**Background**

Research laboratories and integrators of service robots want a hand that handles things made for people: bottles, cups, keys, door handles. We make robot hands and sell them through dealers, who also fit and repair them. We need a right-hand, five-fingered dexterous robotic hand for light arms. We plan 3,000 a year.

Our own shop mills, turns and assembles. Regular suppliers cover castings, forgings, sheet metal, extrusions, plastics and rubber, printing, gears, springs, heat treatment, coatings and electronics.

**Goals**

- Each finger closes by itself. The thumb crosses the palm and bends as two separate motions.
- Finger base joints turn at least 70°; the thumb swings at least 80°.
- A free finger closes fully in 1.2 s or less; the thumb swings across in the same time.
- Grip: 4.4 N (0.45 kg) at each fingertip, 10 N (1 kg) at the thumb tip.
- The grip holds when the supply is cut.
- Soft, non-slip surfaces where objects are held.
- A dealer can exchange the thumb or a finger drive with hand tools, without breaking a glued joint.

**Constraints**

- Passive loads without damage: 10 kg hung on one hooked finger, 30 kg hung on the hand, 8 kg across the tip of a straight finger.
- Mass up to 650 g. Length from wrist face to longest fingertip up to 205 mm. Palm up to 90 mm broad, thumb aside.
- Dry indoor use.
- Supply 24 V, at most 2 A; two-wire RS-485 bus. The host's socket takes a four-pole, size 0B push-pull plug.
- The arm's adapter has a plain spigot, 25 mm in diameter, for a socket 12 mm deep. Four radial M3 screws enter 4 mm from the wrist face, at 45° to the cable outlet. A 3 mm dowel stands 20 mm from the axis, opposite the cable outlet.

The designer's answer:

**Holding 8 kg on a small fingertip**

The grip forces are small; the passive loads size the hand. With 8 kg (78.5 N) across a fingertip 74 mm from its knuckle, the knuckle must hold 5.8 N·m, also without power.

A gearmotor at the knuckle would take those 5.8 N·m through its teeth, and a finger 12.4 mm wide has room only for a 10 mm motor. A cord on a pulley of 8 mm radius would hold 726 N. It also stretches, pulls one way only, and leaves dealers a tension to set.

I choose a lead screw and rigid links. An M3 x 0.5 thread has a lead angle of 3.4° and locks itself, so no brake is needed. The slider drives the finger both ways. Two coupling links from behind the knuckle curl the tip as the base turns, so one motor serves two joints.

**Folding four drives into the palm**

The knuckles stand 18.6 mm apart and each drive is 13 mm wide, which leaves room for ribs between them. With motor and screw in line, housing, plate and motor add up to 66.5 mm. The middle finger's drive would then end 23 mm above the wrist face, where the thumb's swing drive has to lie. So the motor lies behind its screw, and a 1:1 spur pair, module 0.4 with 22 teeth, joins them at 8.8 mm centres.

The slider needs 18.8 mm for 78° at the knuckle. At 36,100 rpm, through 16:1, it moves 18.8 mm/s, so a free finger closes in 1.0 s.

Assuming 1.15 mN·m from the motor and 73 % from its gearhead, the screw gets 13.4 mN·m. At 30 % thread efficiency that gives 50 N. The screw's arm about the knuckle is 12.4 mm with the finger open, within 2 % of its shortest. The gripping point, 75 mm from the knuckle, moves 106 mm per radian of knuckle, so the fingertip gives 50 x 12.4 x 0.87 / 106 = 5.1 N.

**What 660 N does on its way to the palm**

In the other direction, 8 kg at 74 mm on the straight middle finger, just off its stop, where the lever is 104 mm, pulls its screw with 78.5 x 104 / 12.4 = 660 N.

- Thrust bearing, 5 x 10 x 4 mm, 830 N static: a factor of 1.26.
- Stainless screw, 5.03 mm² of thread: 131 MPa.
- Push link, 1 mm thick and 13° off the screw's line: 660 / cos 13° = 680 N over 2.2 mm² beside its hub is about 306 MPa, hence spring-hard 301 stainless.
- Upper end of the push link: a bronze hub 6 mm long brings the pressure on the 2 mm pin to 57 MPa. The lower eye has only its own 1 mm and sees 340 MPa.
- Coupling links: about 250 N each, or 96 MPa at the eyes, so 304 stainless is enough.

The slider is a hollow brass rod that passes over the screw. A phosphor bronze nut is screwed into its foot, so the load passes through a thread. Knuckle and middle joint turn on hardened 2 mm pins in plain bushes; the coupling links' pins run directly in the bracket and the tip.

**A thumb that bends on one screw and swings on a worm**

The same screw drive sits in the thumb, with a 32:1 head for 100 N. Its slider pushes the tip's crank through a push link and pulls on the heel of the swivel through two long links, so one nut bends both joints. On the shortest arm, 100 x 12.3 x 0.93 gives 1.14 N·m. The tip moves about 92 mm per radian there, which makes 12 N.

For the swing, a motor on the swing axis would need 30 mm under a housing that ends about 9 mm above the wrist base. It would not hold the thumb unpowered either. So a 48:1 gearmotor lies across the heel of the palm and turns a hardened worm against a bronze sector, ten teeth of 32. Free speed is 23,000 / 48 / 32 = 15 rpm, or 90° in 1.0 s. Two ball bearings keep the worm's thrust off the gearhead.

**Covering two crossed axes without stretching rubber**

One boot over both thumb axes would be stretched by each of them, and the small motors would pay for it. I use three rubber shells that slide in each other: a sleeve on the thumb, a bellows on the swivel and a collar on the palm. They keep fingers and cables out of the joints but do not seal, which dry indoor use allows.

**Making 3,000 hands, and 15,000 drives**

- Die casting: the ribbed frame, motor plates and gear covers in aluminium A380; finger segments, tip cores, thumb root and swivel in zinc. Walls get draft, and machining is kept to mating faces, seats and holes. Each plate's bearing seat and motor pilot come from one set-up, which fixes the gear centres.
- Extrusion: the drive housings have one section over their length. They are sawn off, then guide and foot spigot are machined together. Brackets and thumb head are also milled from sawn profiles.
- Stamping: all links are flat strip, 1 mm thick, with reamed holes.
- Injection moulding: the back shell in PC-ABS, rim and palm cover in glass-filled nylon, with 1.5 mm walls.
- Rubber and silicone moulding: palm pad, base pads, boot and fingertips. The silicone is cured round the tip cores.
- Turning: wrist base, bushes, sliders and nuts. Lead screws are headed and their threads rolled; spur gears and sector are hobbed.

Gearmotors, ball bearings, dowel pins, screws, cable gland and plug are bought.

**One board, six leads and a cable**

The board stands 1 mm behind the frame. Five motors are limited to 0.6 A and the swing motor to 0.43 A: 3.43 A at 9 V, or 31 W. With 1.4 W of converter loss and at most 2 W for the 3.3 V electronics, that is about 1.43 A from 24 V. A gap pad leads the heat into the frame. The controller has its own 3.3 V from the 24 V, so it keeps its encoder counts if the motor supply trips.

Each motor has one six-wire lead. The thumb's crosses both root axes in a 74 mm slack loop between two grommets. The supply cores rise in the wrist's wall, clear of the adapter socket.

**Building it, and taking it apart at a dealer's**

Each finger is built as a module, then screwed to the frame from behind. Wrist, board, rim and palm cover follow, then the thumb with one screw through its boot, then back shell and pad.

For service, the pad pulls off and uncovers the shell and cover screws. With the shell off, the thumb is unplugged and lifts away after its one screw. For a finger drive, palm cover and board also come off, because the board hides the modules' lower screws.

**Check against the brief**

- Separate motions: met, with one motor for each finger and two for the thumb.
- Joint ranges: met, 78° at the knuckles against 70°, and 90° of swing against 80°.
- Speed: 1.0 s calculated for both. To be tested, since the motor speeds are my assumptions too.
- Grip: 5.1 N and 12 N calculated. To be tested, since the motor torques are my assumptions for this size.
- Grip without supply: to be tested under vibration; at rest the thread's 3.4° and the worm's 4.8° lock.
- 8 kg on a fingertip: missed. The bearing has only 26 % in hand. I estimate 160 to 180 MPa at two notches of the frame, about the yield of the casting alloy, some 190 MPa in the brass slider, and 2 mm of give at the tip. That could bend the frame for good, so before release it must be made thicker or more widely rounded at both notches, to keep the stress below the alloy's yield of some 160 MPa. From 180 MPa that is a cut of more than 11 %. The thickness or radius that each notch needs has still to be worked out by a stress calculation of the whole frame: the plate has only 0.4 mm free to the motors in front and 1 mm to the board behind. The changed frame is then to be tested under the 8 kg. The model still has the frame without this change.
- 10 kg on a hooked finger: to be tested. Hung at the middle joint it pulls the screw with 98 x 40 / 12.4 = 316 N, under half of the case above.
- 30 kg on the hand: to be tested; 74 N a finger if shared evenly. Hung on hooked fingers it also bends the frame, so the frame's stress calculation must cover this case before release.
- Mass: met, 545 g budgeted of 650 g; 5 % over would still leave more than 75 g.
- Length: met, 185 mm of 205 mm. Palm: met, about 78 mm of 90 mm, over the thumb's collar.
- Plug and wrist interface: met, with a four-pole 0B plug, a 25 mm socket 12 mm deep, four clearance holes for M3 screws 4 mm from the wrist face at 45° to the cable outlet, and a 3 mm dowel hole 20 mm off the axis, opposite that outlet.
- Supply and bus: 1.43 A of 2 A calculated; to be tested with the finished board.
- Soft grip surfaces: met at the palm, finger bases and all tips.
- Dealer service: met; no bond is broken.
- Dry indoor use: met; the exposed links and joint pins are stainless.
- 3,000 a year: the processes are chosen for it, but not yet shown; the hours for machining and assembly in our own shop have still to be worked out.

Trade-offs I accept: the finger joints are open to dust, and the swivel's hub shows behind the boot when the thumb is swung in. The bronze sector has no throat and must be run in. Grip force is judged from motor current, without touch sensors.

design.py (build123d, millimetres) builds the pieces and their assembly, and ends with product, the parts list, where each made piece names the folder of its shop programs. Its other words: bodies: what moves as one, the first standing still; joins: how the copies of a body hold; joints: a tree, each at 0 in the pose drawn; stops: copies that meet at the end of a range; loops: pins that close a linkage; couples: gears, screws, belts and cables; springs: their two ends; order: each copy with the way it comes from, and how far; show: about six seconds of the product at work; beside: lies by the product; yearly: how many are made in a year; spec: the ratings, loads, sizes and flows of such a product; drives: what moves each axis; tools: tool points with their payload; harnesses: wires and cables with their ends, holds and runs, cut to length. Part 1 of 3:

FILE: design.py
"""Five-finger robot hand, right: six gearmotors move eleven joints through screws and links."""

import math
from bisect import bisect
from functools import cache
from itertools import accumulate
from typing import NamedTuple

from build123d import *


# ---- Pins and fits
PIN = 2
PRESS, RUN = 1.98, 2.03  # holes for a pin: reamed tight, reamed to run
PILOT_PLAY, LEAD_IN = 0.03, 0.3
PIVOT_BUSH, TIP_BUSH, BUSH_PRESS = (3, 6), (3.5, 8), 0.02  # outside diameter and length; interference
BUSH_SHOULDER = 4.2
PITCH = {1.4: 0.3, 1.6: 0.35, 2: 0.4, 3: 0.5, 4.5: 0.5, 8: 1}
DRAFT = 1
SEAM = 0.2
WASHER_T = 0.3  # ISO 7089 M2

# ---- Wrist
WRIST_D, WRIST_TOP_D, WRIST_H, WRIST_BELT = 49, 44, 15, 6
SOCKET_D, SOCKET_DEPTH = 25, 12  # takes the plain spigot of the arm's adapter
ADAPTER_SCREW_Z, ADAPTER_SINK, DOWEL_Y, DOWEL_D = 4, 6, 20, 3  # the dowel clocks the adapter
GLAND_THREAD, GLAND_Z, GLAND_SEAT_D, GLAND_SEAT_Y, GLAND_L = 8, 7.5, 13, -23.5, 7  # cable gland M8 x 1
CABLE_D = 4.5
WIRE_HOLE_Y, WIRE_HOLE_D = -17, 7  # the cores rise in the wall, shut off from the socket
FOOT_SCREWS = [(x, y) for x in (-5.8, 5.8) for y in (-5.8, 5.8)]
PLUG_AT, PLUG_TURN, PLUG_OUTLET_Z, PLUG_RELIEF_L = (-120.5, 3, 0), -22, 8.2, 19.5
CABLE_WAY = [(-92, -8.5, 11.5), (-80, -15.5, 16.5), (-69, -24, 20.5), (-58, -33, 23), (-46.5, -42, 24), (-36, -49, 23.5), (-25.5, -53, 21.5), (-16, -53, 18), (-7, -48, 13.5), (-1.5, -40, 9)]

# ---- Palm. Rows: z, x from and to, y of back and front, fullness of back and front, y of the widest line
PALM = [
    (14, -21, 21.5, -22, 22, 2, 2, 0),
    (21, -28.5, 25.5, -22.5, 22, 2.3, 2.3, 0),
    (29, -32.5, 29, -23, 20.5, 2.7, 2.7, 0),
    (42, -34.5, 33, -23, 16, 3.2, 3.2, 0),
    (56, -36, 35, -22.5, 14.5, 3.4, 3.7, 0),
    (70, -37, 36.5, -21.5, 13.5, 3.6, 3.8, 0),
    (84, -38, 38, -20.5, 13, 3.8, 3.8, 0),
    (97, -37.5, 37.5, -20, 13, 4.1, 4, 0),
    (107, -37.5, 37.5, -19, 13, 4.3, 4, 0),
    (117, -37, 37, -17.5, 13, 4.3, 4, 0),
]
WALL = 1.5
VALLEY_DEPTH, VALLEY_FROM, VALLEY_TO = 1, 72, 104  # the three hollows between the knuckles
SHELL_LOWER_EDGE = [(-21.5, 26.8), (-18.5, 29.5), (-16.3, 36), (-15, 46), (-14.5, 58), (-14, 71), (-11.5, 79), (-6, 81.5)]
SHELL_UPPER_EDGE = [(-3, 97), (-8.5, 103), (-12.5, 107.5), (-14, 112), (-14.3, 120)]
SHELL_CREST = [(-40, 108), (-33, 112.3), (-27, 113.2), (-19, 112), (-9, 114.2), (1, 111.8), (10, 112.2), (19.5, 109.5), (28, 108.8), (33, 108.2), (40, 103)]
TRIM_H, TRIM_FRONT = 1.6, -13.5
LAMP_Z, LAMP_W, LAMP_H = 37.5, 3.6, 1.4
THUMB_GAP = (-19.6, 42.5, 24.8, 32)  # opening under the boot: x, z, width, height
PAD_BASE, PAD_RIB, PAD_BEAD, RIB_PITCH, RIB_W, RIB_COUNT, RIB_TOP, RIB_ARC = 0.9, 1.5, 1.9, 3.5, 2.1, 13, 82.5, 130
PAD_OUTLINE = [(-33, 84.7), (-9, 88.5), (11, 86.6), (34, 81), (31.5, 57), (26, 34), (20, 21.5), (-6, 21.5), (-2, 43), (-4.3, 60.5), (-19, 67), (-32, 68)]
BEAD_LINE = [(-29, 83.6), (-4, 86.2), (29.5, 80.2)]  # the bead along the pad's top edge
PAD_STUDS, STUD_D, BARB_D, BARB_H = [(0, 82), (-27, 74), (27, 73), (1, 61), (24, 58), (3, 44), (19, 36)], 4.5, 5.7, 1.2
DECK, DECK_T = -10.1, 1.2  # top of the palm, from the knuckle pins
PALM_ARCH, ARCH_SLOPE = [(-42, 86), (-28, 88.8), (-9, 90.6), (10, 88.8), (28, 84.5), (42, 81)], 35  # where the deck falls to the palm side


# ---- Fingers. In a finger's own frame the knuckle pin is the x axis and y points to the palm side
class Finger(NamedTuple):
    name: str
    height: float
    base: float
    tip: float
    travel: float
    return_wire: float
    return_coils: int


FINGERS = [
    Finger("index", 102.5, 35.5, 41, 78, 0.4, 34), Finger("middle", 105, 40, 41, 78, 0.4, 41),
    Finger("ring", 102, 35.5, 41, 78, 0.4, 34), Finger("little", 98, 31.5, 33, 78, 0.35, 28),
]
FINGER_PITCH, FAN, KNUCKLE_Y, LEAN = 18.6, 2, -8, 4
FINGER_W = 12.4
SLOT_W, SLOT_TOP, CHANNEL_W = 6.4, 17, 8.3
KNUCKLE_R, MIDDLE_R, CRANK_R = 3, 3.4, 2.5  # the heel turns under the back shell's crest
CRANK, CRANK_ANGLE = 15, 54
ANCHOR, ANCHOR_ANGLE = 5.8, 128  # fixed pin of the coupling links, from the knuckle
CURL, CURL_ANGLE = 6.3, 20  # their pin in the tip, from the middle joint
PUSH_LINK, LINK_T, LINK_W, LINK_EYE, HUB_EYE = 12, 1, 3, 2.3, 2.6
WEB_W, POST_W = 3.2, 6.1
LINK_X = WEB_W / 2 + 0.1
LINK_PIN_D, LINK_PIN_L = 2.5, 6  # its shoulders set the links apart
PAD_EDGE = ((11.1, 13.2), (8, 24))  # the cheeks' edge that carries the pad
SPRING_WIRE, SPRING_R, SPRING_TURNS, SPRING_PITCH, SPRING_LEGS, SPRING_X = 0.35, 2.3, 5.25, 0.37, (7, 2.6), 1.85
SPRING_SEAT = SPRING_R + SPRING_WIRE / 2
RETURN_D, RETURN_HOOKS, HOOK_SLIT = 3, (3.3, 2), 0.8  # the return spring between the links; from its coils to pin and peg
PEG_Y, PEG_BELOW, PEG_D = 2.6, 8.5, 1.5  # its peg in the base segment, from the middle joint
# Rows of the long tip: z, half width, y of back and front
TIP = [(3, 6, -3.9, 8.3), (7, 6.1, -3.7, 8.6), (12, 5.6, -3.1, 8.6), (22, 5.3, -0.9, 9.8), (31, 4.9, 2.6, 12.3), (36, 4.6, 5.2, 13.9), (39, 3.6, 7.4, 14.2), (40.5, 2.1, 9.4, 13.4), (41, 0.6, 11, 12.2)]
TIP_HEM = [(-6, 4), (0.5, 4.3), (11, 9)]

# ---- Screw drive, five alike. In its own frame the screw is the z axis and the housing's top is z = 0
GEAR_MODULE, GEAR_TEETH, GEAR_W, PINION_W, PINION_HUB, BACKLASH = 0.4, 22, 2, 2.4, 3.6, 0.04
CENTRES = GEAR_MODULE * GEAR_TEETH
DRIVE_W, DRIVE_BACK = 13, -15.2
HOUSING_L, PLATE_T, PLATE_BOSS = 30.7, 4, 0.8  # the motor stands on the plate, the housing on its boss
PLATE_Z = -HOUSING_L - PLATE_BOSS - PLATE_T
GEAR_ROOM, COVER_H, ROOT_H, COVER_LUG = 3.5, 5, 7.2, 3.9  # the lugs lie under the screws' heads
TOP_PILOT, TOP_PILOT_H, FOOT_PILOT, FOOT_PILOT_H = 6.5, 1.9, 7.2, 1  # the housing's spigots
COVER_PILOT, COVER_PILOT_H = 10.2, 0.5  # the plate's spigot, round the motor's axis
PORTS = [(x, -CENTRES / 2) for x in (-4.8, 4.8)]
MOTOR_STACK, SWING_MOTOR_STACK = (9, 20, 2), (11, 17, 2)  # lengths of gearhead, motor and encoder
MOTOR_D, MOTOR_L, SWING_MOTOR_L, MOTOR_PILOT, MOTOR_SCREW_R = 10, sum(MOTOR_STACK), sum(SWING_MOTOR_STACK), 4, 3.6
SHAFT_D, SHAFT_FLAT, SHAFT_L, SHAFT_FLAT_L = 2, 0.75, 7.2, 4
THRUST, THUMB_THRUST, THRUST_WASHER, THRUST_PLAY = (5, 10, 4), (3, 8, 3.5), 1, 0.1  # F5-10M and F3-8M: bore, outside, height; the housing washer finds its own centre
BEARING_FIT, END_FLOAT = 0.01, 0.1  # seats H7 over the ring, N7 under it, journals g6; a shaft's play between its two bearings
SCREW_BUSH_D, SCREW_BUSH_FLANGE = 4, 0.5
SCREW_D, SCREW_L, SCREW_SEAT_D, SCREW_FLAT, COLLAR_D = 3, 34, 5.5, 2.4, 6.6
SCREW_SEAT, COLLAR_T, JOURNAL_L, SCREW_CONE, RUN_OUT = (1.9, 4), 0.6, 2.3, 30, 1  # the gear's seat from and to; the cone's angle; two pitches at a thread's end
ROD_D, ROD_BELOW, ROD_ABOVE, ROD_BORE, FORK_W, FORK_BELOW = 5.5, 25.2, 2.5, 3.2, 1.2, 2.6
NUT_SEAT, NUT_SEAT_L, NUT_FLANGE_D, NUT_FLANGE_T = 4.5, 5, 6.1, 2.7  # the nut screws into the slider, M4.5 x 0.5
NUT_RELIEF, NUT_SLOT = (3.5, 1.7), 1  # diameter and depth of the counterbore that passes over the screw's neck; the driver's slot
ROD_Y, DRIVE_TOP = 12.4, -15.5  # a finger's drive, from its knuckle
BRACKET_T, BRACKET_BLOCK, BRACKET_FRONT, BRACKET_SCREW_X = 2, 3.6, 16.5, 2.5

# ---- Thumb. In its own frame the bend pin is the x axis and y points to the pad side
SWING_AT, SWING_TILT, SWING_RANGE = (-15, 14.5, 41), 8, (0, 90)
ARM_OFFSET, ARM_W, ARM_H, HEEL_R, BEND_R = 8.5, 13.2, 6, 8, 25.5
THUMB_OUT, BEND_RANGE = 30, (-6, 29)
THUMB_Y, THUMB_W, THUMB_T, THUMB_WALL, THUMB_CORNERS = 8.5, 20.2, 19, 1, (5, 6.5)
THUMB_SHELL = (30, 56)
THUMB_ROD_Y, THUMB_DRIVE_TOP, HEAD_T, LUG_W = 3.3, 46, 2, 6
THUMB_SCREW, THUMB_SCREW_HEAD, EAR_R = (11.5, 42.1), 3, 1.7
THUMB_PIVOT, THUMB_FLEX, THUMB_CRANK = (16.3, 61.2), 12, (-10.2, -1.2)
LEAD_R, LEAD_D, GROMMET_L = 6.1, 2.1, 4  # the motor's lead, from the motor's axis
THUMB_LINK_X, THUMB_LINK_EYE = ARM_W / 2 + 0.1, 2  # the upper eye runs in a corner of the thumb shell
THUMB_TIP = [(-8.5, 5.6, -13.9, 2.2), (-3, 7.5, -14.1, 2.8), (4.5, 8, -14.3, 3)]
THUMB_COVER = [THUMB_TIP[-1], (10, 7.9, -14.1, 2), (14.5, 7.4, -14, 0), (18.5, 6.2, -13.9, -3.3), (21, 4.2, -13.2, -6.4), (22.2, 1.2, -11.3, -9.3)]
THUMB_NAIL = Plane((0, -10.8, THUMB_TIP[-1][0]), z_dir=(0, *polar(1, 4)))  # the seam between the metal back and the rubber pad
THUMB_PIN_SEAT, THUMB_PIN_L, THUMB_PIN_HEAD, THUMB_PIN_HEAD_H = 6.6, 13, 3.6, 0.8
# The boot is three rubber shells that slide in each other: sleeve on the thumb, bellows on the swivel, collar on the palm
# Sections of the sleeve from the bend pin, upright: outer point, inner point, half thickness
SLEEVE = [(-1.5, -5.7, 19, -5.7, 9), (-5, -4.9, 23, -4, 10.8), (-6.8, -3, 24.5, 0, 11), (-8.3, 0.5, 22.3, 10, 11), (-12, 9, 13.2, 25.4, 11), (-17.2, 22.5, 3.2, 35, 10.7), (-19.8, 29, -0.4, 40.2, 10.6)]
SLEEVE_HEM = ((2, -7), (18.3, 22))
BELLOWS_R, BELLOWS_END, BELLOWS_HALF, BELLOWS_FOLDS = 24.9, 21.2, (8.9, 9.6), 4  # from the bend pin; half widths at root and crest
SEAT_WALL, SEAT_Z, HEEL_WAY = [(-40, -4.1), (-5.5, -2.8), (8, 6)], -3.5, (17, -6.8)  # the collar's back wall and floor, from the swing axis; radius and floor of the heel's way
DOME = [(6.7, -0.4), (6.1, 3.6), (4.4, 6.8), (2.2, 8.5), (0, 8.9)]  # the bellows' ball on the swing axis: radius, height
DOME_HOLE = 4  # passes the swivel screw and its key
NICHE = [(7, -0.4), (6.4, 3.7), (4.8, 7.2), (4.1, 10), (3.8, 12.4), (0, 15)]  # its socket in the collar
FOLD_AT, FOLD_TURN, FOLD_HALF = (-22, 15, 42.5), 24, (18.5, 21.5)
COLLAR_RIM = [(-12, 13, 18.3), (12, 22.4, 22)]  # height, half axes
FOLDS = [(-2, 3.5), (-0.7, 2.4), (0.6, 0.5), (1.8, 0), (3, 1.2), (4.2, 2.8), (5.4, 2.2), (6.6, 2), (7.8, 3.4), (9, 5.2), (10.2, 5.6), (11.4, 7)]  # height, inset
BOOT_WALL, SKIN, FOLD_WALL, BOOT_PLAY = 1, 0.8, 1.8, 0.3
CUFF_STRETCH = 0.3  # the sleeve's cuff is stretched over the thumb shell and bonded; its skirt rolls back for service

# ---- Thumb swing drive. In its own frame the swing axis is z and the arm's middle is z = 0
WORM_MODULE, WORM_PD, WHEEL_TEETH, SECTOR_TEETH, WHEEL_W = 0.8, 9.6, 32, 10, 4
WORM_LEAD = math.pi * WORM_MODULE
WORM_ANGLE = math.degrees(math.atan(WORM_MODULE / WORM_PD))
WORM_Y, WORM_Z = -(WORM_PD + WORM_MODULE * WHEEL_TEETH) / 2, -7
SWING_SHAFT_D, SWING_BEARING_D, SWING_BEARING_W, SWING_FLANGE = 4, 9, 2.5, (10.3, 0.6)  # F684 in the lower jaw; the worm's 618/4 have no flange
HUB_SHAFT_D, HUB_BEARING_D, HUB_BEARING_W, HUB_FLANGE = 5, 11, 3, (12.5, 0.8)  # F685 in the upper jaw, which locates the shaft
SWING_RING, HUB_RING = 5.6, 7  # outside of the inner rings; balls and cage are drawn with the outer rings
SWING_FLOAT, CLIP, CLIP_GROOVE = 0.2, (3.2, 7, 0.6), 0.7  # the shaft slides in the lower bearing, this far from its E-clip; DIN 6799 3.2
HUB_SQUARE, SECTOR_SQUARE = (HUB_SHAFT_D, 4), (7, 5.5)  # the shaft's two squares: across corners and flats
WORM_SPAN, WORM_L, WORM_BEVEL, SHOULDER_D = 7.2, 9.4, 1.3, 5.4  # from the worm's middle to each bearing; its thread, and the bevel at each end; what bears on an inner ring
WORM_STEPS = [  # diameter, from, to
    (SWING_SHAFT_D, -WORM_SPAN - SWING_BEARING_W, -WORM_SPAN),
    (SHOULDER_D, -WORM_SPAN, -WORM_L / 2),
    (WORM_PD + 2 * WORM_MODULE, -WORM_L / 2, WORM_L / 2),
    (SHOULDER_D, WORM_L / 2, WORM_SPAN - END_FLOAT),
    (SWING_SHAFT_D, WORM_SPAN - END_FLOAT, WORM_SPAN + SWING_BEARING_W),
]
WORM_ROOM, FLANGE_T, FLANGE_PILOT_H, FLANGE_SCREW_R, FLANGE_SCREW_ANGLE = 12, PLATE_T, 1.5, 8, -20
BLOCK_END, MOTOR_FACE, BLOCK_FRONT, BLOCK_TOP = -10.5, WORM_SPAN + FLANGE_PILOT_H, -10.5, 46  # the top is level, and measured from the wrist face
BLOCK_CROWN, BLOCK_STEP = 7, 0.5  # in front of its screws the top steps down under the index drive's screw heads
NOSE_TOP, NOSE_BOTTOM, NOSE_R, CHIN_R, JAW_GAP, JAW_ROOT = -2.5, -17.4, 6.6, 5.7, WHEEL_W + 0.6, -12.2  # the chin is the lower jaw's end
STOP_R, STOP_SLOT = 8, 2.5  # the slot's width gives 2 degrees past each end of the range
SWIVEL_WASHER = (2.2, 6, 0.8)  # spans the hub's square
HUB_R, HUB_Z, HUB_TOP, SECTOR_HUB_R = 4, NOSE_TOP + HUB_FLANGE[1], 5.5, 4.8

# ---- Frame and board
FRAME_FRONT, FRAME_T = KNUCKLE_Y + ROD_Y + DRIVE_BACK, 2.5
FRAME_BACK = FRAME_FRONT - FRAME_T
FOOT_T, FOOT_HALF, FOOT_FRONT = 5, 15, 12
RIB_T, POST_D = 2.4, 3.8
FIELD_H, FIELD_PLAY, SPOT_FACE = 1, 0.5, 5  # behind the motors the plate is thicker, and stands this far from brackets and gear cases
FIELD_Y = FRAME_FRONT + FIELD_H
BOARD_GAP, BOARD_T = 1, 1
BOARD_Y = FRAME_BACK - BOARD_GAP
BOARD_OUTLINE = [(6, 27.5), (6, 32.5), (17, 32.5), (17, 49), (27, 49), (27, 70)]
BOARD_OUTLINE += [(-x, z) for x, z in reversed(BOARD_OUTLINE)]
BOARD_SCREWS = [(s * x, z) for x, z in ((23.5, 59), (12, 35.7)) for s in (-1, 1)]
FINGER_SOCKETS, THUMB_SOCKET_Z = (-17, -6.5, 4, 14.5), 43.7  # the sockets stand under the shell's crown, 0.7 clear of it
CONVERTER_AT, GAP_PAD = (3.75, 45.5), (14, 14, 1.2)  # the 9 V converter, and the pad that leads its heat into the frame
MOTOR_AMPS = {**{f.name.upper(): 0.6 for f in FINGERS}, "THUMB": 0.6, "SWING": 0.43}  # limits of the bridges
INLET_Z = 33.8  # pins of the supply socket
LEAD_NOTCH = (-31.5, 41, 12, 9.5)  # passes the thumb's plug, then takes a grommet: x, z, width, height
GROMMET_STUD, GROMMET_STUD_D, GROMMET_BARB_D = (-22.8, 38), 2.4, 3.4  # the barb lies sunk in the frame's front
BLOCK_SCREWS = [(-20, 44.2), (-10, 44.2), (-15, 28.8)]
RIM_SCREWS = [(-6.5, 22.8), (6.5, 22.8)]
TONGUE_Z, TONGUE_T, TONGUE_L, TONGUE_PLAY = (60, 76), 0.9, 2.5, 0.3  # the ribs in the rim's arms

LOW = (Align.CENTER, Align.CENTER, Align.MIN)
HIGH = (Align.CENTER, Align.CENTER, Align.MAX)
CUT, KEEP = Mode.SUBTRACT, Mode.INTERSECT
FROM_BACK, FROM_FRONT, FROM_BELOW = Rot(90, 0, 0), Rot(-90, 0, 0), Rot(180, 0, 0)


# ---- Places of joints and links


def polar(r, angle):
    return r * math.cos(math.radians(angle)), r * math.sin(math.radians(angle))


def flexed(point, angle):
    """A point (y, z) turned toward the palm side."""
    c, s = polar(1, angle)
    return point[0] * c + point[1] * s, point[1] * c - point[0] * s


def rod_pin(crank, y):
    """The slider's pin, one push link below a crank pin."""
    return y, crank[1] - math.sqrt(PUSH_LINK**2 - (crank[0] - y) ** 2)


def spot(place, *point):
    return tuple((place * Pos(*point)).position)


def way(place, *direction):
    return tuple((place * Pos(*direction)).position - place.position)


def across(point, x):
    """Lays a piece's z axis along x through a point (y, z)."""
    return Pos(x, *point) * Rot(0, 90, 0)


def spanning(a, b, x):
    """Lays a flat link from point a toward point b."""
    return Plane((x, *a), x_dir=(0, b[0] - a[0], b[1] - a[1]), z_dir=(1, 0, 0)).location


KNUCKLES = [Pos((i - 1.5) * FINGER_PITCH, KNUCKLE_Y, f.height) * Rot(0, (i - 1) * FAN, 0) for i, f in enumerate(FINGERS)]
BASES = [k * Rot(-LEAN, 0, 0) for k in KNUCKLES]
TIPS = [b * Pos(0, 0, f.base) for b, f in zip(BASES, FINGERS)]
CRANK_PIN, ANCHOR_PIN, CURL_PIN = polar(CRANK, CRANK_ANGLE), polar(ANCHOR, ANCHOR_ANGLE), polar(CURL, CURL_ANGLE)
ROD_PIN = rod_pin(flexed(CRANK_PIN, LEAN), ROD_Y)

SWING = Pos(*SWING_AT) * Rot(-SWING_TILT, 0, 0)
ARM = SWING * Pos(-BEND_R, ARM_OFFSET, 0) * Rot(0, 0, -90)
THUMB = ARM * Rot(THUMB_OUT, 0, 0)
THUMB_END = THUMB * Pos(0, *THUMB_PIVOT) * Rot(-THUMB_FLEX, 0, 0)
THUMB_CRANK_PIN = tuple(a + b for a, b in zip(THUMB_PIVOT, flexed(THUMB_CRANK, THUMB_FLEX)))
THUMB_ROD_PIN = rod_pin(THUMB_CRANK_PIN, THUMB_ROD_Y)
HEEL_PIN = flexed((BEND_R - HEEL_R, 0), THUMB_OUT)
WORM = SWING * Plane((0, WORM_Y, WORM_Z), x_dir=(0, 0, -1), z_dir=(1, 0, 0)).location
SWING_MOTOR = WORM * Pos(0, 0, MOTOR_FACE + FLANGE_T)
FLANGE_SCREWS = [polar(r, FLANGE_SCREW_ANGLE) for r in (-FLANGE_SCREW_R, FLANGE_SCREW_R)]

DRIVES = [k * Pos(0, ROD_Y, DRIVE_TOP) for k in KNUCKLES] + [THUMB * Pos(0, THUMB_ROD_Y, THUMB_DRIVE_TOP) * Rot(0, 0, 180)]
PLATES = [d * Pos(0, 0, PLATE_Z) for d in DRIVES]
MOTORS = [p * Pos(0, -CENTRES, PLATE_T) for p in PLATES]
THUMB_MOTOR = MOTORS[4] * Rot(0, 0, -60)  # its lead lies in a corner of the thumb shell


def curl_pin(base):
    return flexed((CURL_PIN[0], base + CURL_PIN[1]), LEAN)


def spring_peg(base):
    return flexed((PEG_Y, base - PEG_BELOW), LEAN)


def between_drives(i, z):
    """The place (x, z) midway between two neighbouring finger drives."""
    xs = [KNUCKLES[k].position.X + (z - FINGERS[k].height) * math.tan(math.radians((k - 1) * FAN)) for k in (i, i + 1)]
    return round(sum(xs) / 2, 1), z


COUPLERS, THUMB_COUPLER = [math.dist(ANCHOR_PIN, curl_pin(f.base)) for f in FINGERS], math.dist(HEEL_PIN, THUMB_ROD_PIN)
SHELL_SCREWS = [between_drives(0, 81), between_drives(2, 81), (8.8, 29.1)]
COVER_SCREWS = [(*between_drives(0, 72), 8), (*between_drives(2, 72), 8), (1, 26.5, 15), (*between_drives(2, 26.5), 13)]  # x, z, y of the post's top


# ---- Holes


class Bore(NamedTuple):
    """A machined hole. kind: drill, ream, flat (flat-bottomed) or tap; sink: diameter of its countersink."""

    at: tuple
    along: tuple
    d: float
    depth: float
    kind: str = "drill"
    sink: float = 0

    @property
    def core(self):
        """Diameter and depth of the drilled hole."""
        return (round(self.d - PITCH[self.d], 2), self.depth + 2 * PITCH[self.d]) if self.kind == "tap" else (self.d, self.depth)


@cache
def hole_shape(b):
    r, (core, depth) = b.d / 2, b.core
    mouth = [(b.sink / 2, 0), (r, b.sink / 2 - r)] if b.sink else [(r, 0)]
    below = [(core / 2, b.depth), (core / 2, depth)] if b.kind == "tap" else []
    point = depth + 0.3 * core * (b.kind in ("tap", "drill"))
    outline = Wire.make_polygon([(x, 0, z) for x, z in [(0, 0), *mouth, (r, b.depth), *below, (0, point)]])
    return Solid.revolve(Face(outline), 360, Axis.Z).rotate(Axis.Z, 37)


def machine(bores):
    """Cuts holes in the part that is being built."""
    add([Plane(b.at, z_dir=b.along) * hole_shape(b._replace(at=None, along=None)) for b in bores], mode=CUT)


def cross_bore(point, d, width):
    """A reamed pin hole along x, with a lead-in."""
    return Bore((width / 2, *point), (-1, 0, 0), d, width + 1, "ream", d + 0.4)


def threads(bores):
    return [{"male": False, "d": b.d, "pitch": PITCH[b.d], "from": b.at, "to": tuple(Vector(b.at) + Vector(b.along) * b.depth)} for b in bores if b.kind == "tap"]


UP, DOWN, FORWARD, BACKWARD = (0, 0, 1), (0, 0, -1), (0, 1, 0), (0, -1, 0)


# ---- Sculpted bodies


def evenly(rows, count):
    """Rows at even steps, on curves that pass through the given ones and never overshoot them."""
    steps = [math.dist(a[:5], b[:5]) for a, b in zip(rows, rows[1:])]
    rates = [[(v - u) / h for u, v in zip(a, b)] for a, b, h in zip(rows, rows[1:], steps)]
    slopes = [rates[0], *([2 * p * q / (p + q) if p * q > 0 else 0 for p, q in zip(a, b)] for a, b in zip(rates, rates[1:])), rates[-1]]
    marks, out = [0, *accumulate(steps)], []
    for i in range(count):
        s = i * marks[-1] / (count - 1)
        k = min(bisect(marks, s), len(steps)) - 1
        t, h = (s - marks[k]) / steps[k], steps[k]
        blend = ((1 + 2 * t) * (1 - t) ** 2, t * t * (3 - 2 * t), h * t * (1 - t) ** 2, h * t * t * (t - 1))
        out.append([sum(w * v for w, v in zip(blend, values)) for values in zip(rows[k], rows[k + 1], slopes[k], slopes[k + 1])])
    return out


def section(z, x0, x1, y0, y1, n_back, n_front, mid, spans=12, dent=None):
    """A rounded outline at height z. n: 2 an ellipse, 6 nearly square. Both halves lean in from the widest line, for draft."""
    x, half, edges = (x0 + x1) / 2, (x1 - x0) / 2, []
    for high, n in ((y0 - mid, n_back), (y1 - mid, n_front)):
        lean = math.tan(math.radians(1.5 * DRAFT)) * abs(high)
        turns = [k * math.pi / 400 for k in range(401)]
        rise = [math.sin(t) ** (2 / n) if 0 < k < 400 else 0 for k, t in enumerate(turns)]
        fine = [(x + (half - lean * r) * math.copysign(abs(math.cos(t)) ** (2 / n), math.cos(t)), mid + high * r) for t, r in zip(turns, rise)]
        run = [0, *accumulate(math.dist(a, b) for a, b in zip(fine, fine[1:]))]
        points = []
        for k in range(spans + 1):
            s = run[-1] * k / spans
            i = min(bisect(run, s), 400) - 1
            px, py = (a + (b - a) * (s - run[i]) / (run[i + 1] - run[i]) for a, b in zip(fine[i], fine[i + 1]))
            points.append(Vector(px, py + (dent(px, z) if dent and high < 0 else 0), z))
        ways = [Vector(-lean, side * high).normalized() * (run[-1] / spans) for side in (1, -1)]
        edges.append(Edge.make_spline(points, ways, parameters=list(range(spans + 1)), scale=False))
    return Wire(edges)


def lofted(rows, count=16, **form):
    return Solid.make_loft([section(*row, **form) for row in evenly(rows, count)])


def valleys(x, z):
    grown = min(max((z - VALLEY_FROM) / (VALLEY_TO - VALLEY_FROM), 0), 1)
    return VALLEY_DEPTH * math.sin(grown * math.pi / 2) ** 2 * math.cos(math.pi * x / FINGER_PITCH) ** 2 * (abs(x) < 1.5 * FINGER_PITCH)


@cache
def palm(inset=0.0):
    """The palm's outer body, or the room so far inside it."""
    rows = []
    for k, row in enumerate(PALM):
        a, b = PALM[max(k - 1, 0)], PALM[min(k + 1, len(PALM) - 1)]
        sides = [row[i] + inset * math.hypot(1, (b[i] - a[i]) / (b[0] - a[0])) * (1 if i % 2 else -1) for i in range(1, 5)]
        rows.append((row[0], *sides, *row[5:]))
    return lofted(rows, 22, spans=26, dent=valleys)


def front_view(y):
    """The plane at y on which points are (x, z); it extrudes toward the back."""
    return Plane.XZ.offset(-y)


def under(curve, y, drop, slope):
    """All below a curve (x, z) drawn at y, lowered by drop, and falling toward the palm side by slope degrees."""
    c, s = polar(1, slope)
    with BuildPart() as room:
        with BuildSketch(front_view(y - 40 * c)):
            with BuildLine():
                crest = Spline([(x, z - drop + 40 * s) for x, z in curve])
                Polyline(crest @ 1, (55, (crest @ 1).Y), (55, -30), (-55, -30), (-55, (crest @ 0).Y), crest @ 0)
            make_face()
        extrude(amount=100, dir=(0, c, -s))
    return room.part


def under_crest(drop=0.0):
    return under(SHELL_CREST, -17, drop, 2 * DRAFT)


@cache
def under_deck(drop=0.0):
    curve = [spot(k, x, 0, DECK)[::2] for k in KNUCKLES for x in (-6.2, -4.2, 0, 4.2, 6.2)]
    level = under([(-41, curve[0][1] - 0.3), *curve, (41, curve[-1][1] - 0.6)], KNUCKLE_Y + ROD_Y, drop, DRAFT)
    return level & under(PALM_ARCH, 13, 1.3 * drop, ARCH_SLOPE)


def shield(grown=0.0):
    """The part of the palm that the white shell covers."""
    edge = -SEAM / 2
    with BuildPart() as region:
        with BuildSketch(Plane.YZ.shift_origin((0, grown, -grown))):
            with BuildLine():
                lower = Spline([(-30, 26), *SHELL_LOWER_EDGE, (edge, 82)])
                upper = Spline([(edge, 92), *SHELL_UPPER_EDGE])
                Line(lower @ 1, upper @ 0)
                Polyline(upper @ 1, (-30, 120), lower @ 0)
            make_face()
        extrude(amount=60, both=True)
    return region.part


def peg(x, z, y0, y1, d):
    """A drafted round boss along y, d across at y0, thickening toward y1."""
    length = abs(y1 - y0)
    return Solid.make_cone(d / 2, d / 2 + length * math.tan(math.radians(DRAFT)), length, Plane((x, y0, z), z_dir=(0, y1 - y0, 0)))


def above_wrist(side):
    """The half space on the palm side (1) or the back (-1) of the seam."""
    with BuildPart() as room:
        with BuildSketch(Plane.YZ):
            low = WRIST_H + SEAM / 2
            Polygon(*[(side * y, z) for y, z in ((SEAM / 2, low), (40, low + 0.4), (40, 130), (SEAM / 2, 130))], align=None)
        extrude(amount=60, both=True)
    return room.part


def oval(a, b, n=2.5):
    """A full oval with half axes a and b."""
    turns = [polar(1, k * 15) for k in range(24)]
    points = [Vector(a * c, b * s) / (abs(c) ** n + abs(s) ** n) ** (1 / n) for c, s in turns]
    return Wire([Edge.make_spline(points, periodic=True, parameters=list(range(25)))])


def thumb_gap(grown=0.0, y0=1.0, y1=30.0):
    x, z, w, h = THUMB_GAP
    ends = [front_view(y) * Pos(x, z) * oval(w / 2 + grown + y / 30, h / 2 + grown + y / 30) for y in (y0, y1)]
    return Solid.make_loft(ends, ruled=True)


# ---- Wrist, frame and covers

WRIST_FACE_BORES = [Bore((x, y, SOCKET_DEPTH), UP, 3.4, 4, sink=6.72) for x, y in FOOT_SCREWS] + [Bore((0, DOWEL_Y, 0), UP, DOWEL_D, 5, sink=DOWEL_D + 2 * LEAD_IN)]
WIRE_HOLE = Bore((0, WIRE_HOLE_Y, WRIST_H), DOWN, WIRE_HOLE_D, WRIST_H - GLAND_Z + 2, sink=WIRE_HOLE_D + 2 * LEAD_IN)
WRIST_SIDE_BORES = [Bore((*polar(WRIST_D / 2, a), ADAPTER_SCREW_Z), (*polar(-1, a), 0), 3.4, (WRIST_D - SOCKET_D) / 2 + 1, sink=ADAPTER_SINK) for a in (45, 135, 225, 315)]
GLAND_BORES = [Bore((0, -WRIST_D / 2, GLAND_Z), FORWARD, GLAND_SEAT_D, GLAND_SEAT_Y + WRIST_D / 2, "flat"), Bore((0, GLAND_SEAT_Y, GLAND_Z), FORWARD, GLAND_THREAD, 5.5, "tap")]
WRIST_SHOULDER_R = ((WRIST_H - WRIST_BELT) ** 2 + ((WRIST_D - WRIST_TOP_D) / 2) ** 2) / (WRIST_D - WRIST_TOP_D)
WRIST_CHAMFER = 0.5


def make_wrist_base():
    r, inner, c = WRIST_D / 2, SOCKET_D / 2, WRIST_CHAMFER
    with BuildPart() as wrist:
        with BuildSketch(Plane.XZ):
            with BuildLine():
                Polyline((WRIST_TOP_D / 2, WRIST_H), (0, WRIST_H), (0, SOCKET_DEPTH), (inner, SOCKET_DEPTH), (inner, c), (inner + c, 0), (r - c, 0), (r, c), (r, WRIST_BELT))
                RadiusArc((r, WRIST_BELT), (WRIST_TOP_D / 2, WRIST_H), -WRIST_SHOULDER_R)
            make_face()
        revolve()
        machine([*WRIST_FACE_BORES, WIRE_HOLE, *WRIST_SIDE_BORES, *GLAND_BORES])
    return wrist.part


BRACKET_SCREW_Z = DRIVE_TOP + BRACKET_BLOCK / 2
DRIVE_SCREWS = [spot(k, x, 0, z)[::2] for k in KNUCKLES for x, z in ((-BRACKET_SCREW_X, BRACKET_SCREW_Z), (BRACKET_SCREW_X, BRACKET_SCREW_Z), (0, DRIVE_TOP + PLATE_Z + PLATE_T / 2))]
LEAD_Z = DRIVE_TOP + PLATE_Z + PLATE_T + MOTOR_L - 2.5
FRAME_BORES = (
    [Bore((x, FRAME_BACK, z), FORWARD, 2.2, FRAME_T + 0.2, sink=4.5) for x, z in DRIVE_SCREWS + BLOCK_SCREWS]
    + [Bore((x, FRAME_BACK, z), FORWARD, 2.4, FRAME_T + 0.2) for x, z in SHELL_SCREWS + RIM_SCREWS]
    + [Bore((x, FIELD_Y, z), BACKWARD, SPOT_FACE, FIELD_H, "flat") for x, z in SHELL_SCREWS[:2]]
    + [Bore((x, BOARD_Y, z), FORWARD, 2, 4, "tap") for x, z in BOARD_SCREWS]
    + [Bore((x, y, z), BACKWARD, 2, 5.5, "tap") for x, z, y in COVER_SCREWS]
    + [Bore((GROMMET_STUD[0], FRAME_FRONT, GROMMET_STUD[1]), BACKWARD, *size) for size in ((GROMMET_STUD_D, FRAME_T + 0.2), (GROMMET_BARB_D + 0.2, BARB_H + 0.2, "flat"))]
    + [Bore((x, y, WRIST_H), UP, 3, FOOT_T + 1.2, "tap") for x, y in FOOT_SCREWS]
)


RIBS = [(between_drives(0, 62), between_drives(0, 72), 3), (between_drives(1, 47), between_drives(1, 89), 7), ((1.6, 18), between_drives(1, 50), 7), ((13, 18), between_drives(2, 26.5), 2), (between_drives(2, 26.5), between_drives(2, 72), 7)]
MOTOR_WINDOW = Bore((between_drives(2, 43)[0] + RIB_T, *spot(WORM, 0, 0, 0)[1:]), (-1, 0, 0), MOTOR_D + 2.5, 20.5, "flat")  # the swing motor lies through two ribs


def frame_field(outline):
    """The thicker part of the plate, which leads the fingers' loads into the ribs; the brackets sit in pockets that open into the lead windows."""
    edge = [spot(k, x, 0, DRIVE_TOP + PLATE_Z + PLATE_T + FIELD_PLAY)[::2] for k in KNUCKLES for x in (-DRIVE_W / 2, DRIVE_W / 2)]
    with BuildSketch() as field:
        Polygon(*edge, (40, 110), (-40, 110), align=None)
        add(outline, mode=KEEP)
        for i, k in enumerate(KNUCKLES):
            with Locations(spot(k, 0, 0, DRIVE_TOP / 2)[::2]):
                RectangleRounded(DRIVE_W + 2 * FIELD_PLAY, 2 * FIELD_PLAY - DRIVE_TOP, 1, rotation=(1 - i) * FAN, mode=CUT)
            with Locations(spot(k, 0, 0, DRIVE_TOP)[::2]):
                Rectangle(6, 6, rotation=(1 - i) * FAN, mode=CUT)
    return field.sketch


def make_palm_frame(raw=False):
    """A ribbed plate on a foot; raw: as cast, with stock under the foot"""
    slope = math.tan(math.radians(DRAFT))
    spans = [(-5, 6.2), (-6.2, 6.2), (-6.2, 6.2), (-6.2, 5)]  # the outer corners stand 0.5 clear of the shell
    top = [spot(k, x, 0, DECK - DECK_T + 0.1)[::2] for k, span in zip(KNUCKLES, spans) for x in span]
    sole = WRIST_H - 0.8 * raw
    with BuildPart() as frame:
        with BuildSketch(front_view(FRAME_FRONT)) as outline:
            Polygon((-FOOT_HALF, sole), (FOOT_HALF, sole), (FOOT_HALF, 20), (22, 28), (27.5, 41), (32, 78), *top[::-1], (-32.2, 78), (-30, 42), (-25, 28), (-FOOT_HALF, 20), align=None)
            with Locations([spot(k, 0, 0, LEAD_Z - 2)[::2] for k in KNUCKLES]):
                RectangleRounded(7.6, 7.6, 3, mode=CUT)
            with Locations(LEAD_NOTCH[:2]):
                RectangleRounded(*LEAD_NOTCH[2:], 1.5, mode=CUT)
            with Locations((25, 37)):
                RectangleRounded(11, 7.6, 1.5, mode=CUT)
            with Locations((0, INLET_Z)):
                RectangleRounded(10.5, 4, 1.5, mode=CUT)
        extrude(amount=FRAME_T, dir=BACKWARD)
        for y in (FRAME_FRONT, FOOT_FRONT):
            less = 2 * slope * (y - FRAME_FRONT)
            with BuildSketch(front_view(y)):
                with Locations((0, WRIST_H + (FOOT_T - 0.8) / 2)):
                    Rectangle(2 * FOOT_HALF - less, FOOT_T + 0.8 - less)
        loft(ruled=True)
        for a, b, y in RIBS:
            with BuildSketch(front_view(FRAME_FRONT)):
                SlotArc(Edge.make_line(a, b), RIB_T)
            extrude(amount=FRAME_FRONT - y, taper=DRAFT)
        for x, z, y in COVER_SCREWS:
            add(peg(x, z, y, FRAME_FRONT, POST_D))
        roots = [edge for edge in frame.edges().filter_by_position(Axis.Y, FRAME_FRONT - 0.01, FRAME_FRONT + 0.01) if edge.is_interior]
        fillet([edge for edge in roots if edge.center().Z > WRIST_H + FOOT_T + 1 and edge.length > 12], 0.5)
        with BuildSketch(front_view(FRAME_FRONT)):
            add(frame_field(outline.sketch_local))
        extrude(amount=-FIELD_H, taper=3 * DRAFT)
        roots = frame.edges().filter_by_position(Axis.Y, FIELD_Y - 0.01, FIELD_Y + 0.01)
        fillet([edge for edge in roots if edge.is_interior and edge.length > 6], 0.5)
        for x, z in BOARD_SCREWS:
            add(peg(x, z, BOARD_Y, FRAME_BACK, 4))
        if not raw:
            split(bisect_by=Plane.XY.offset(WRIST_H))
            machine([*FRAME_BORES, MOTOR_WINDOW])
    return frame.part


def screw_bosses(places):
    """Bosses for 2.2 mm thread-forming screws, from the back wall to the frame, cored down to the wall"""
    with BuildPart() as bosses:
        for x, z in places:
            add(peg(x, z, FRAME_BACK, -25, 4.2))
            add(Solid.make_cone(0.9, 0.78, 13, Plane((x, FRAME_BACK, z), z_dir=BACKWARD)), mode=CUT)
        add(palm(WALL / 2), mode=KEEP)
    return bosses.part


def lamp_slot(y, depth, less=0.0):
    with BuildPart() as slot:
        with BuildSketch(front_view(y)):
            with Locations((0, LAMP_Z)):
                SlotOverall(LAMP_W - less, LAMP_H - less)
        extrude(amount=depth)
    return slot.part


def make_back_shell():
    with BuildPart() as shell:
        add(palm())
        add(shield(), mode=KEEP)
        add(under_crest(TRIM_H), mode=KEEP)
        add(palm(WALL), mode=CUT)
        add(screw_bosses(SHELL_SCREWS))
        add(lamp_slot(-18, 8), mode=CUT)
    return shell.part


def make_knuckle_trim():
    with BuildPart() as trim:
        add(palm(-0.2))
        split(bisect_by=front_view(TRIM_FRONT))
        add(under_crest(), mode=KEEP)
        add(under_crest(TRIM_H), mode=CUT)
    return trim.part


LAMP_FLANGE_Y = -21.4


def make_lamp_window():
    with BuildPart() as window:
        with BuildSketch(front_view(LAMP_FLANGE_Y)):
            with Locations((0, LAMP_Z)):
                RectangleRounded(LAMP_W + 3, LAMP_H + 2.6, 1)
        extrude(amount=-1.2)
        add(lamp_slot(LAMP_FLANGE_Y, WALL, less=0.25))
    return window.part


def rim_ribs():
    """Ribs in the rim's arms reach across the seam, between the outer drives and the palm cover's wall"""
    with BuildPart() as ribs:
        with BuildSketch(front_view(TONGUE_L)):
            for k, side in ((KNUCKLES[0], -1), (KNUCKLES[-1], 1)):
                with Locations([(spot(k, side * (DRIVE_W / 2 + TONGUE_PLAY + 3), 0, z - k.position.Z)[0], z) for z in TONGUE_Z]):
                    Rectangle(6, TONGUE_T)
        extrude(amount=20, taper=-0.6 * DRAFT)
    return ribs.part


def make_back_rim():
    ribs = rim_ribs()
    with BuildPart() as rim:
        add(palm())
        add(above_wrist(-1), mode=KEEP)
        split(bisect_by=Plane.XY.offset(86), keep=Keep.BOTTOM)
        add(shield(SEAM), mode=CUT)
        add(palm(WALL) - ribs, mode=CUT)
        add(palm(WALL + SEAM) & ribs)
        add(screw_bosses(RIM_SCREWS))
    return rim.part


@cache
def stud_seats():
    """The cover's inner face at each of the pad's studs; three of the holes also let a driver reach the shell's screws"""
    hits = [max(palm(WALL).find_intersection_points(Axis((x, 0, z), FORWARD)), key=lambda hit: hit[0].Y) for x, z in SHELL_SCREWS + PAD_STUDS]
    return [Plane(point, z_dir=-normal) for point, normal in hits]


def studs(d):
    return [peg(seat.origin.X, seat.origin.Z, seat.origin.Y - 2, 30, d) for seat in stud_seats()]


def cover_recesses():
    """What the outer mould half forms in the palm cover: screw recesses, stud holes and the thumb's opening."""
    return [peg(x, z, y + WALL, 30, 4.3) for x, z, y in COVER_SCREWS] + studs(STUD_D + 0.1) + [thumb_gap()]


def make_palm_cover():
    with BuildPart() as bosses:
        for x, z, y in COVER_SCREWS:
            add(peg(x, z, y, 25, 6.6))
        add(palm(WALL / 2), mode=KEEP)
    with BuildPart() as room:
        add(palm(WALL))
        add(under_deck(DECK_T), mode=KEEP)
    with BuildPart() as deck:
        add(palm(WALL + 1.5 * SEAM))
        with Locations((0, -14, 90)):
            Box(90, 30, 20, mode=KEEP)
    with BuildPart() as cover:
        add(palm())
        add(above_wrist(1), mode=KEEP)
        add(deck.part)
        add(under_deck(), mode=KEEP)
        add(room.part, mode=CUT)
        with BuildSketch(*[Plane(k).offset(DECK) for k in KNUCKLES]):
            with BuildLine():
                end = CenterArc((0, ROD_Y), SLOT_W / 2, 0, 180)
                Polyline(end @ 1, (-SLOT_W / 2 - 0.4, -20), (SLOT_W / 2 + 0.4, -20), end @ 0)
            make_face()
        extrude(amount=3, both=True, mode=CUT)
        add(bosses.part)
        add(cover_recesses(), mode=CUT)
        add([peg(x, z, y - 1, y + 2, 2.2) for x, z, y in COVER_SCREWS], mode=CUT)
    return cover.part


def make_palm_pad():
    with BuildSketch() as outline:
        Polygon(*PAD_OUTLINE[::-1], align=None)
        fillet(outline.vertices(), 4)
    with BuildPart() as ribs:
        with BuildSketch(front_view(1)):
            for k in range(RIB_COUNT):
                SlotArc(Pos(-6, RIB_TOP - k * RIB_PITCH - RIB_ARC) * Edge.make_circle(RIB_ARC, start_angle=70, end_angle=110), RIB_W)
            add(Face(outline.face().outer_wire().offset_2d(-1.2)), mode=KEEP)
        extrude(amount=30, dir=FORWARD)
        add(palm(-PAD_RIB), mode=KEEP)
    with BuildPart() as bead:
        with BuildSketch(front_view(1.5)):
            SlotArc(Edge.make_three_point_arc(*BEAD_LINE), RIB_W)
        extrude(amount=30, dir=FORWARD)
        add(palm(-PAD_BEAD), mode=KEEP)
    with BuildPart() as pad:
        extrude(front_view(2) * outline.face(), amount=30, dir=FORWARD)
        add(palm(-PAD_BASE), mode=KEEP)
        add(ribs.part)
        add(bead.part)
        add(palm(), mode=CUT)
        for seat, stud in zip(stud_seats(), studs(STUD_D)):
            add(stud.split(seat.offset(0.4), Keep.BOTTOM) & palm(-PAD_BASE / 2))
            add(Solid.make_cone(BARB_D / 2, STUD_D / 2 - 0.2, BARB_H, seat.offset(0.1)))
    return pad.part


def make_main_board():
    """Bare board"""
    with BuildPart() as board:
        with BuildSketch() as outline:
            Polygon(*BOARD_OUTLINE, align=None)
            fillet(outline.vertices(), 1)
            with Locations(BOARD_SCREWS):
                Circle(1.1, mode=CUT)
        extrude(amount=BOARD_T)
    return board.part


# ---- Fingers


def base_bores(length):
    return [cross_bore(p, PRESS, FINGER_W + 0.1) for p in ((0, 0), CRANK_PIN, (0, length))]


def channel(width, z0, z1):
    """A drafted way through a base segment, opening toward the palm side."""
    slope = math.tan(math.radians(0.75 * DRAFT))
    with BuildPart() as room:
        with BuildSketch(Plane.XY.offset(z0)):
            Polygon(*[(s * (width / 2 + y * slope), y) for s, y in ((-1, -6), (1, -6), (1, 16), (-1, 16))], align=None)
        extrude(amount=z1 - z0)
    return room.part


def base_channels(length):
    """The slot for the knuckle post, and the wider one for links and tip, which has a back wall and the return spring's peg."""
    with BuildPart() as back_wall:
        with BuildSketch(Plane.XY.offset(SLOT_TOP)):
            with Locations((0, -SPRING_SEAT - 2)):
                Rectangle(FINGER_W, 6)
            with Locations((0, 3 - SPRING_SEAT)):
                RectangleRounded(CHANNEL_W + 0.6, 6, 1.8, mode=CUT)
        extrude(amount=length - MIDDLE_R - SLOT_TOP)
        for y, d in ((PEG_Y + 1.6, PEG_D), (PEG_Y - 0.2, PEG_D + 1.2)):
            add(peg(0, length - PEG_BELOW, y, -SPRING_SEAT, d))
    return [channel(SLOT_W, -6, SLOT_TOP), channel(CHANNEL_W, SLOT_TOP, length + 5) - back_wall.part]


def base_segment(length, raw=False):
    half = FINGER_W / 2
    rows = [(z, -w, w, y, 15, 2.8, 5, 0) for z, w, y in ((-6, half, -4.7), (6, half, -4.6), (length - 13, half - 0.25, -4), (length - 2, half, -3.8), (length + 5, half, -3.8))]
    with BuildPart() as segment:
        add(lofted(rows, 10))
        with BuildSketch(Plane.YZ):
            with BuildLine():
                heel = CenterArc((0, 0), KNUCKLE_R, 215, 111)
                crank = CenterArc(CRANK_PIN, CRANK_R, -30, 45)
                head = CenterArc((0, length), MIDDLE_R, 44, 106)
                Line(heel @ 1, crank @ 0)
                Polyline(crank @ 1, *PAD_EDGE, (7.2, length - 2.6), head @ 0)
                Polyline(head @ 1, (-6, length - 3.6), (-6, 3.3), heel @ 0)
            make_face()
        extrude(amount=FINGER_W, both=True, mode=KEEP)
        add(base_channels(length), mode=CUT)
        if not raw:
            machine(base_bores(length))
    return segment.part


def make_base_segment(raw=False):
    return base_segment(FINGERS[0].base, raw)


def make_long_base_segment(raw=False):
    return base_segment(FINGERS[1].base, raw)


def make_short_base_segment(raw=False):
    return base_segment(FINGERS[3].base, raw)


BASE_PAD = Plane((0, *PAD_EDGE[1]), x_dir=(1, 0, 0), z_dir=(0, PAD_EDGE[1][1] - PAD_EDGE[0][1], PAD_EDGE[0][0] - PAD_EDGE[1][0])).location


def make_base_pad():
    with BuildPart() as pad:
        with BuildSketch():
            with Locations((0, 4.4)):
                RectangleRounded(11, 8.6, 1.5)
        extrude(amount=1.2)
        fillet(pad.edges().group_by(Axis.Z)[-1], 0.8)
        with BuildSketch():
            with Locations((0, 3.6)):
                RectangleRounded(CHANNEL_W + 0.1, 5.4, 1)
        extrude(amount=-1.3)
        with Locations((0, -4.2)):
            Cylinder(6, 4, mode=CUT)
    return pad.part

def tip_rows(length):
    """The short tip is the long one, drawn in beyond its root."""
    rows, root = [], TIP[1]
    share = (length - root[0] - 5) / (TIP[-1][0] - root[0] - 5)
    for z, w, y0, y1 in TIP:
        body = min(max(z - root[0], 0), TIP[-1][0] - root[0] - 5) * (1 - share)
        rows.append((z - body, w, y0 - body / 4, y1 - body / 4))
    return rows


def digit(rows, n):
    return lofted([(z, -w, w, y0, y1, n, n, (y0 + y1) / 2) for z, w, y0, y1 in rows], 3 * len(rows))


TIP_BORES = [cross_bore((0, 0), TIP_BUSH[0] - BUSH_PRESS, WEB_W), cross_bore(CURL_PIN, LINK_PIN_D + RUN - PIN, WEB_W)]


@cache
def tip_core(length, raw=False):
    rows = tip_rows(length)[2:6]
    with BuildPart() as core:
        with BuildSketch(Plane.YZ) as blade:
            with BuildLine():
                hub = CenterArc((0, 0), 2.7, 180, 112)
                eye = CenterArc(CURL_PIN, LINK_EYE, -68, 84)
                Line(hub @ 1, eye @ 0)
                Polyline(eye @ 1, (6.9, 7.5), *[(y1 - 2, z) for z, _, _, y1 in rows], *[(y0 + 1.4, z) for z, _, y0, _ in rows[::-1]], hub @ 0)
            make_face()
            fillet(blade.vertices().group_by(Axis.Y)[-1], 1.8)
            with Locations([((y0 + y1) / 2 - 0.3, z) for z, _, y0, y1 in rows[1:3]]):
                Circle(1.1, mode=CUT)  # keys the rubber
        extrude(amount=WEB_W / 2, both=True)
        with BuildSketch(Plane.YZ):
            with Locations((0.4, SPRING_SEAT + 3)):
                RectangleRounded(5, 6, 0.5)
        extrude(amount=TIP_BUSH[1] / 2, both=True, taper=DRAFT)
        if not raw:
            machine(TIP_BORES)
    return core.part


def tip_skin(length):
    with BuildPart() as skin:
        add(digit(tip_rows(length), 2.6))
        with BuildSketch(Plane.YZ):
            Polygon((TIP_HEM[0][0], 0), (TIP_HEM[-1][0], 0), *TIP_HEM[::-1], align=None)
        extrude(amount=FINGER_W, both=True, mode=CUT)
    return skin.part


def tip_cover(length):
    with BuildPart() as cover:
        add(tip_skin(length))
        add(tip_core(length, True), mode=CUT)
    return cover.part


def make_tip_core(raw=False):
    return tip_core(FINGERS[0].tip, raw)


def make_short_tip_core(raw=False):
    return tip_core(FINGERS[3].tip, raw)


def make_tip_cover():
    return tip_cover(FINGERS[0].tip)


def make_short_tip_cover():
    return tip_cover(FINGERS[3].tip)


def link(length, *holes, eye=LINK_EYE):
    with BuildPart() as bar:
        with BuildSketch() as outline:
            Rectangle(length, LINK_W, align=(Align.MIN, Align.CENTER))
            Circle(LINK_EYE)
            with Locations((length, 0)):
                Circle(eye)
            fillet([v for v in outline.vertices() if 0 < v.X < length], 2)
            for x, d in zip((0, length), holes):
                with Locations((x, 0)):
                    Circle(d / 2, mode=CUT)
        extrude(amount=LINK_T)
    return bar.part


def make_push_link():
    return link(PUSH_LINK, RUN, PIVOT_BUSH[0] - BUSH_PRESS, eye=HUB_EYE)


def make_coupling_link():
    return link(COUPLERS[0], PRESS, PRESS)


def make_long_coupling_link():
    return link(COUPLERS[1], PRESS, PRESS)


def make_short_coupling_link():
    return link(COUPLERS[3], PRESS, PRESS)


def make_thumb_link():
    return link(THUMB_COUPLER, PRESS, RUN, eye=THUMB_LINK_EYE)


def make_link_pin():
    with BuildPart() as pin:
        Cylinder(PIN / 2, LINK_PIN_L)
        chamfer(pin.edges().filter_by(GeomType.CIRCLE), LEAD_IN)
        Cylinder(LINK_PIN_D / 2, 2 * LINK_X)
    return pin.part


def bush(d, length, web=None):
    """web: the thickness that it stands in the middle of, pressed up to its shoulder."""
    with BuildPart() as sleeve_bearing:
        Cylinder(d / 2, length)
        chamfer(sleeve_bearing.edges().sort_by(Axis.Z)[-1], 0.2)
        if web:
            with Locations((0, 0, -web / 2)):
                Cylinder(BUSH_SHOULDER / 2, (length - web) / 2, align=HIGH)
        Hole(RUN / 2)
    return sleeve_bearing.part


def make_pivot_bush():
    return bush(*PIVOT_BUSH)


def make_tip_bush():
    return bush(*TIP_BUSH, WEB_W)


def make_link_hub():
    """Keeps the push link in the middle of its slot, and spreads its pull along the crank pin"""
    return bush(*PIVOT_BUSH, LINK_T)


SPRING_ENDS = ((SPRING_X, -SPRING_R, -SPRING_LEGS[0]), (SPRING_X + SPRING_TURNS * SPRING_PITCH, SPRING_LEGS[1], SPRING_R))


def make_joint_spring():
    """Straightens the tip, so that the linkage has no play; its coils are drawn as a ring"""
    length = SPRING_TURNS * SPRING_PITCH + SPRING_WIRE
    with BuildPart() as spring:
        with BuildSketch(Plane.XY):
            with Locations((SPRING_X + (length - SPRING_WIRE) / 2, SPRING_R)):
                SlotOverall(length + 0.02, SPRING_WIRE - 0.02)
        revolve(axis=Axis.X)
        for end, direction, leg in zip(SPRING_ENDS, (UP, BACKWARD), SPRING_LEGS):
            add(Solid.make_cylinder(SPRING_WIRE / 2, leg, Plane(end, z_dir=direction)))
    return spring.part


def return_length(base):
    """The fitted length of a return spring between its hooks."""
    return round(math.dist(ANCHOR_PIN, spring_peg(base)) - sum(RETURN_HOOKS), 1)


def return_spring(finger):
    """Holds the finger open against its weight; hooked on the anchor pin and the peg; only its coils are drawn, as a tube"""
    return ring(RETURN_D - 2 * finger.return_wire, RETURN_D, return_length(finger.base))


def make_return_spring():
    return return_spring(FINGERS[0])


def make_long_return_spring():
    return return_spring(FINGERS[1])


def make_short_return_spring():
    return return_spring(FINGERS[3])


def top_bores(y, z, thickness, side=1):
    """What takes the top of a drive housing: the seat of its spigot, and two screw holes."""
    seat = Bore((0, y, z), UP, TOP_PILOT, thickness + 0.5, "ream", TOP_PILOT + 0.4)
    return [seat] + [Bore((px, y + side * py, z), UP, 1.7, thickness + 0.3) for px, py in PORTS]


BRACKET_TOP_BORES = top_bores(ROD_Y, DRIVE_TOP, BRACKET_T)
BRACKET_BORES = [cross_bore((0, 0), PIVOT_BUSH[0] - BUSH_PRESS, POST_W), cross_bore(ANCHOR_PIN, LINK_PIN_D + RUN - PIN, WEB_W)] + [Bore((x, ROD_Y + DRIVE_BACK, BRACKET_SCREW_Z), FORWARD, 2, 4.7, "tap") for x in (-BRACKET_SCREW_X, BRACKET_SCREW_X)]
POST_SHOULDER, POST_TOP = 2.15, 2.5


def bracket_profile():
    back = ROD_Y + DRIVE_BACK
    with BuildSketch() as profile:
        with BuildLine():
            eye = CenterArc(ANCHOR_PIN, LINK_EYE, 15, 210)
            FilletPolyline(eye @ 1, (back, -0.6), (back, DRIVE_TOP), radius=1.5)
            Polyline((back, DRIVE_TOP), (BRACKET_FRONT, DRIVE_TOP), (BRACKET_FRONT, DRIVE_TOP + BRACKET_T))
            FilletPolyline((BRACKET_FRONT, DRIVE_TOP + BRACKET_T), (4.6, DRIVE_TOP + BRACKET_T), (2.6, 1.7), (-0.6, POST_TOP), eye @ 0, radius=1)
        make_face()
    return profile.sketch


def bracket_plan():
    with BuildSketch() as plan:
        with Locations((0, BRACKET_FRONT)):
            Rectangle(DRIVE_W, 30, align=(Align.CENTER, Align.MAX))
        fillet(plan.vertices().group_by(Axis.Y)[-1], 5)
    return plan.sketch


def make_knuckle_bracket():
    with BuildPart() as bracket:
        extrude(Plane.YZ * bracket_profile(), amount=DRIVE_W / 2, both=True)
        extrude(bracket_plan(), amount=20, both=True, mode=KEEP)
        for width, z in ((POST_W, DRIVE_TOP + BRACKET_BLOCK), (WEB_W, POST_SHOULDER)):
            with Locations([(s * (width / 2 + 5), 0, z) for s in (-1, 1)]):
                Box(10, 20, 25, align=LOW, mode=CUT)
        with Locations((0, 0, POST_TOP)):
            Box(HOOK_SLIT, 20, 10, align=LOW, mode=CUT)
        machine(BRACKET_TOP_BORES + BRACKET_BORES)
    return bracket.part


# ---- Screw drive

GUIDE_L = DRIVE_TOP + ROD_BELOW - ROD_PIN[1]  # the nut's flange lands on the guide's end when the finger is straight, and on the thrust bearing 1 degree past full curl
HOUSING_FOOT, CRADLE_END = -HOUSING_L - FOOT_PILOT_H, -CENTRES - 0.5
GUIDE_BORES = [Bore((0, 0, HOUSING_FOOT), UP, NUT_FLANGE_D + 0.2, -HOUSING_FOOT - GUIDE_L, "flat"), Bore((0, 0, HOUSING_FOOT), UP, ROD_D, TOP_PILOT_H - HOUSING_FOOT + 0.5, "ream")]
HOUSING_BORES = [Bore((x, y, z), along, 1.6, 5.2, "tap") for z, along in ((-HOUSING_L, UP), (0, DOWN)) for x, y in PORTS]


def motor_cradle():
    """The room round the motor, open to the back."""
    with BuildSketch() as room:
        SlotArc(Edge.make_line((0, -CENTRES), (0, -2 * CENTRES)), MOTOR_D + 0.3)
        with Locations((0, CRADLE_END)):
            Rectangle(DRIVE_W + 2, 2 * MOTOR_D, align=(Align.CENTER, Align.MAX))
    return room.sketch
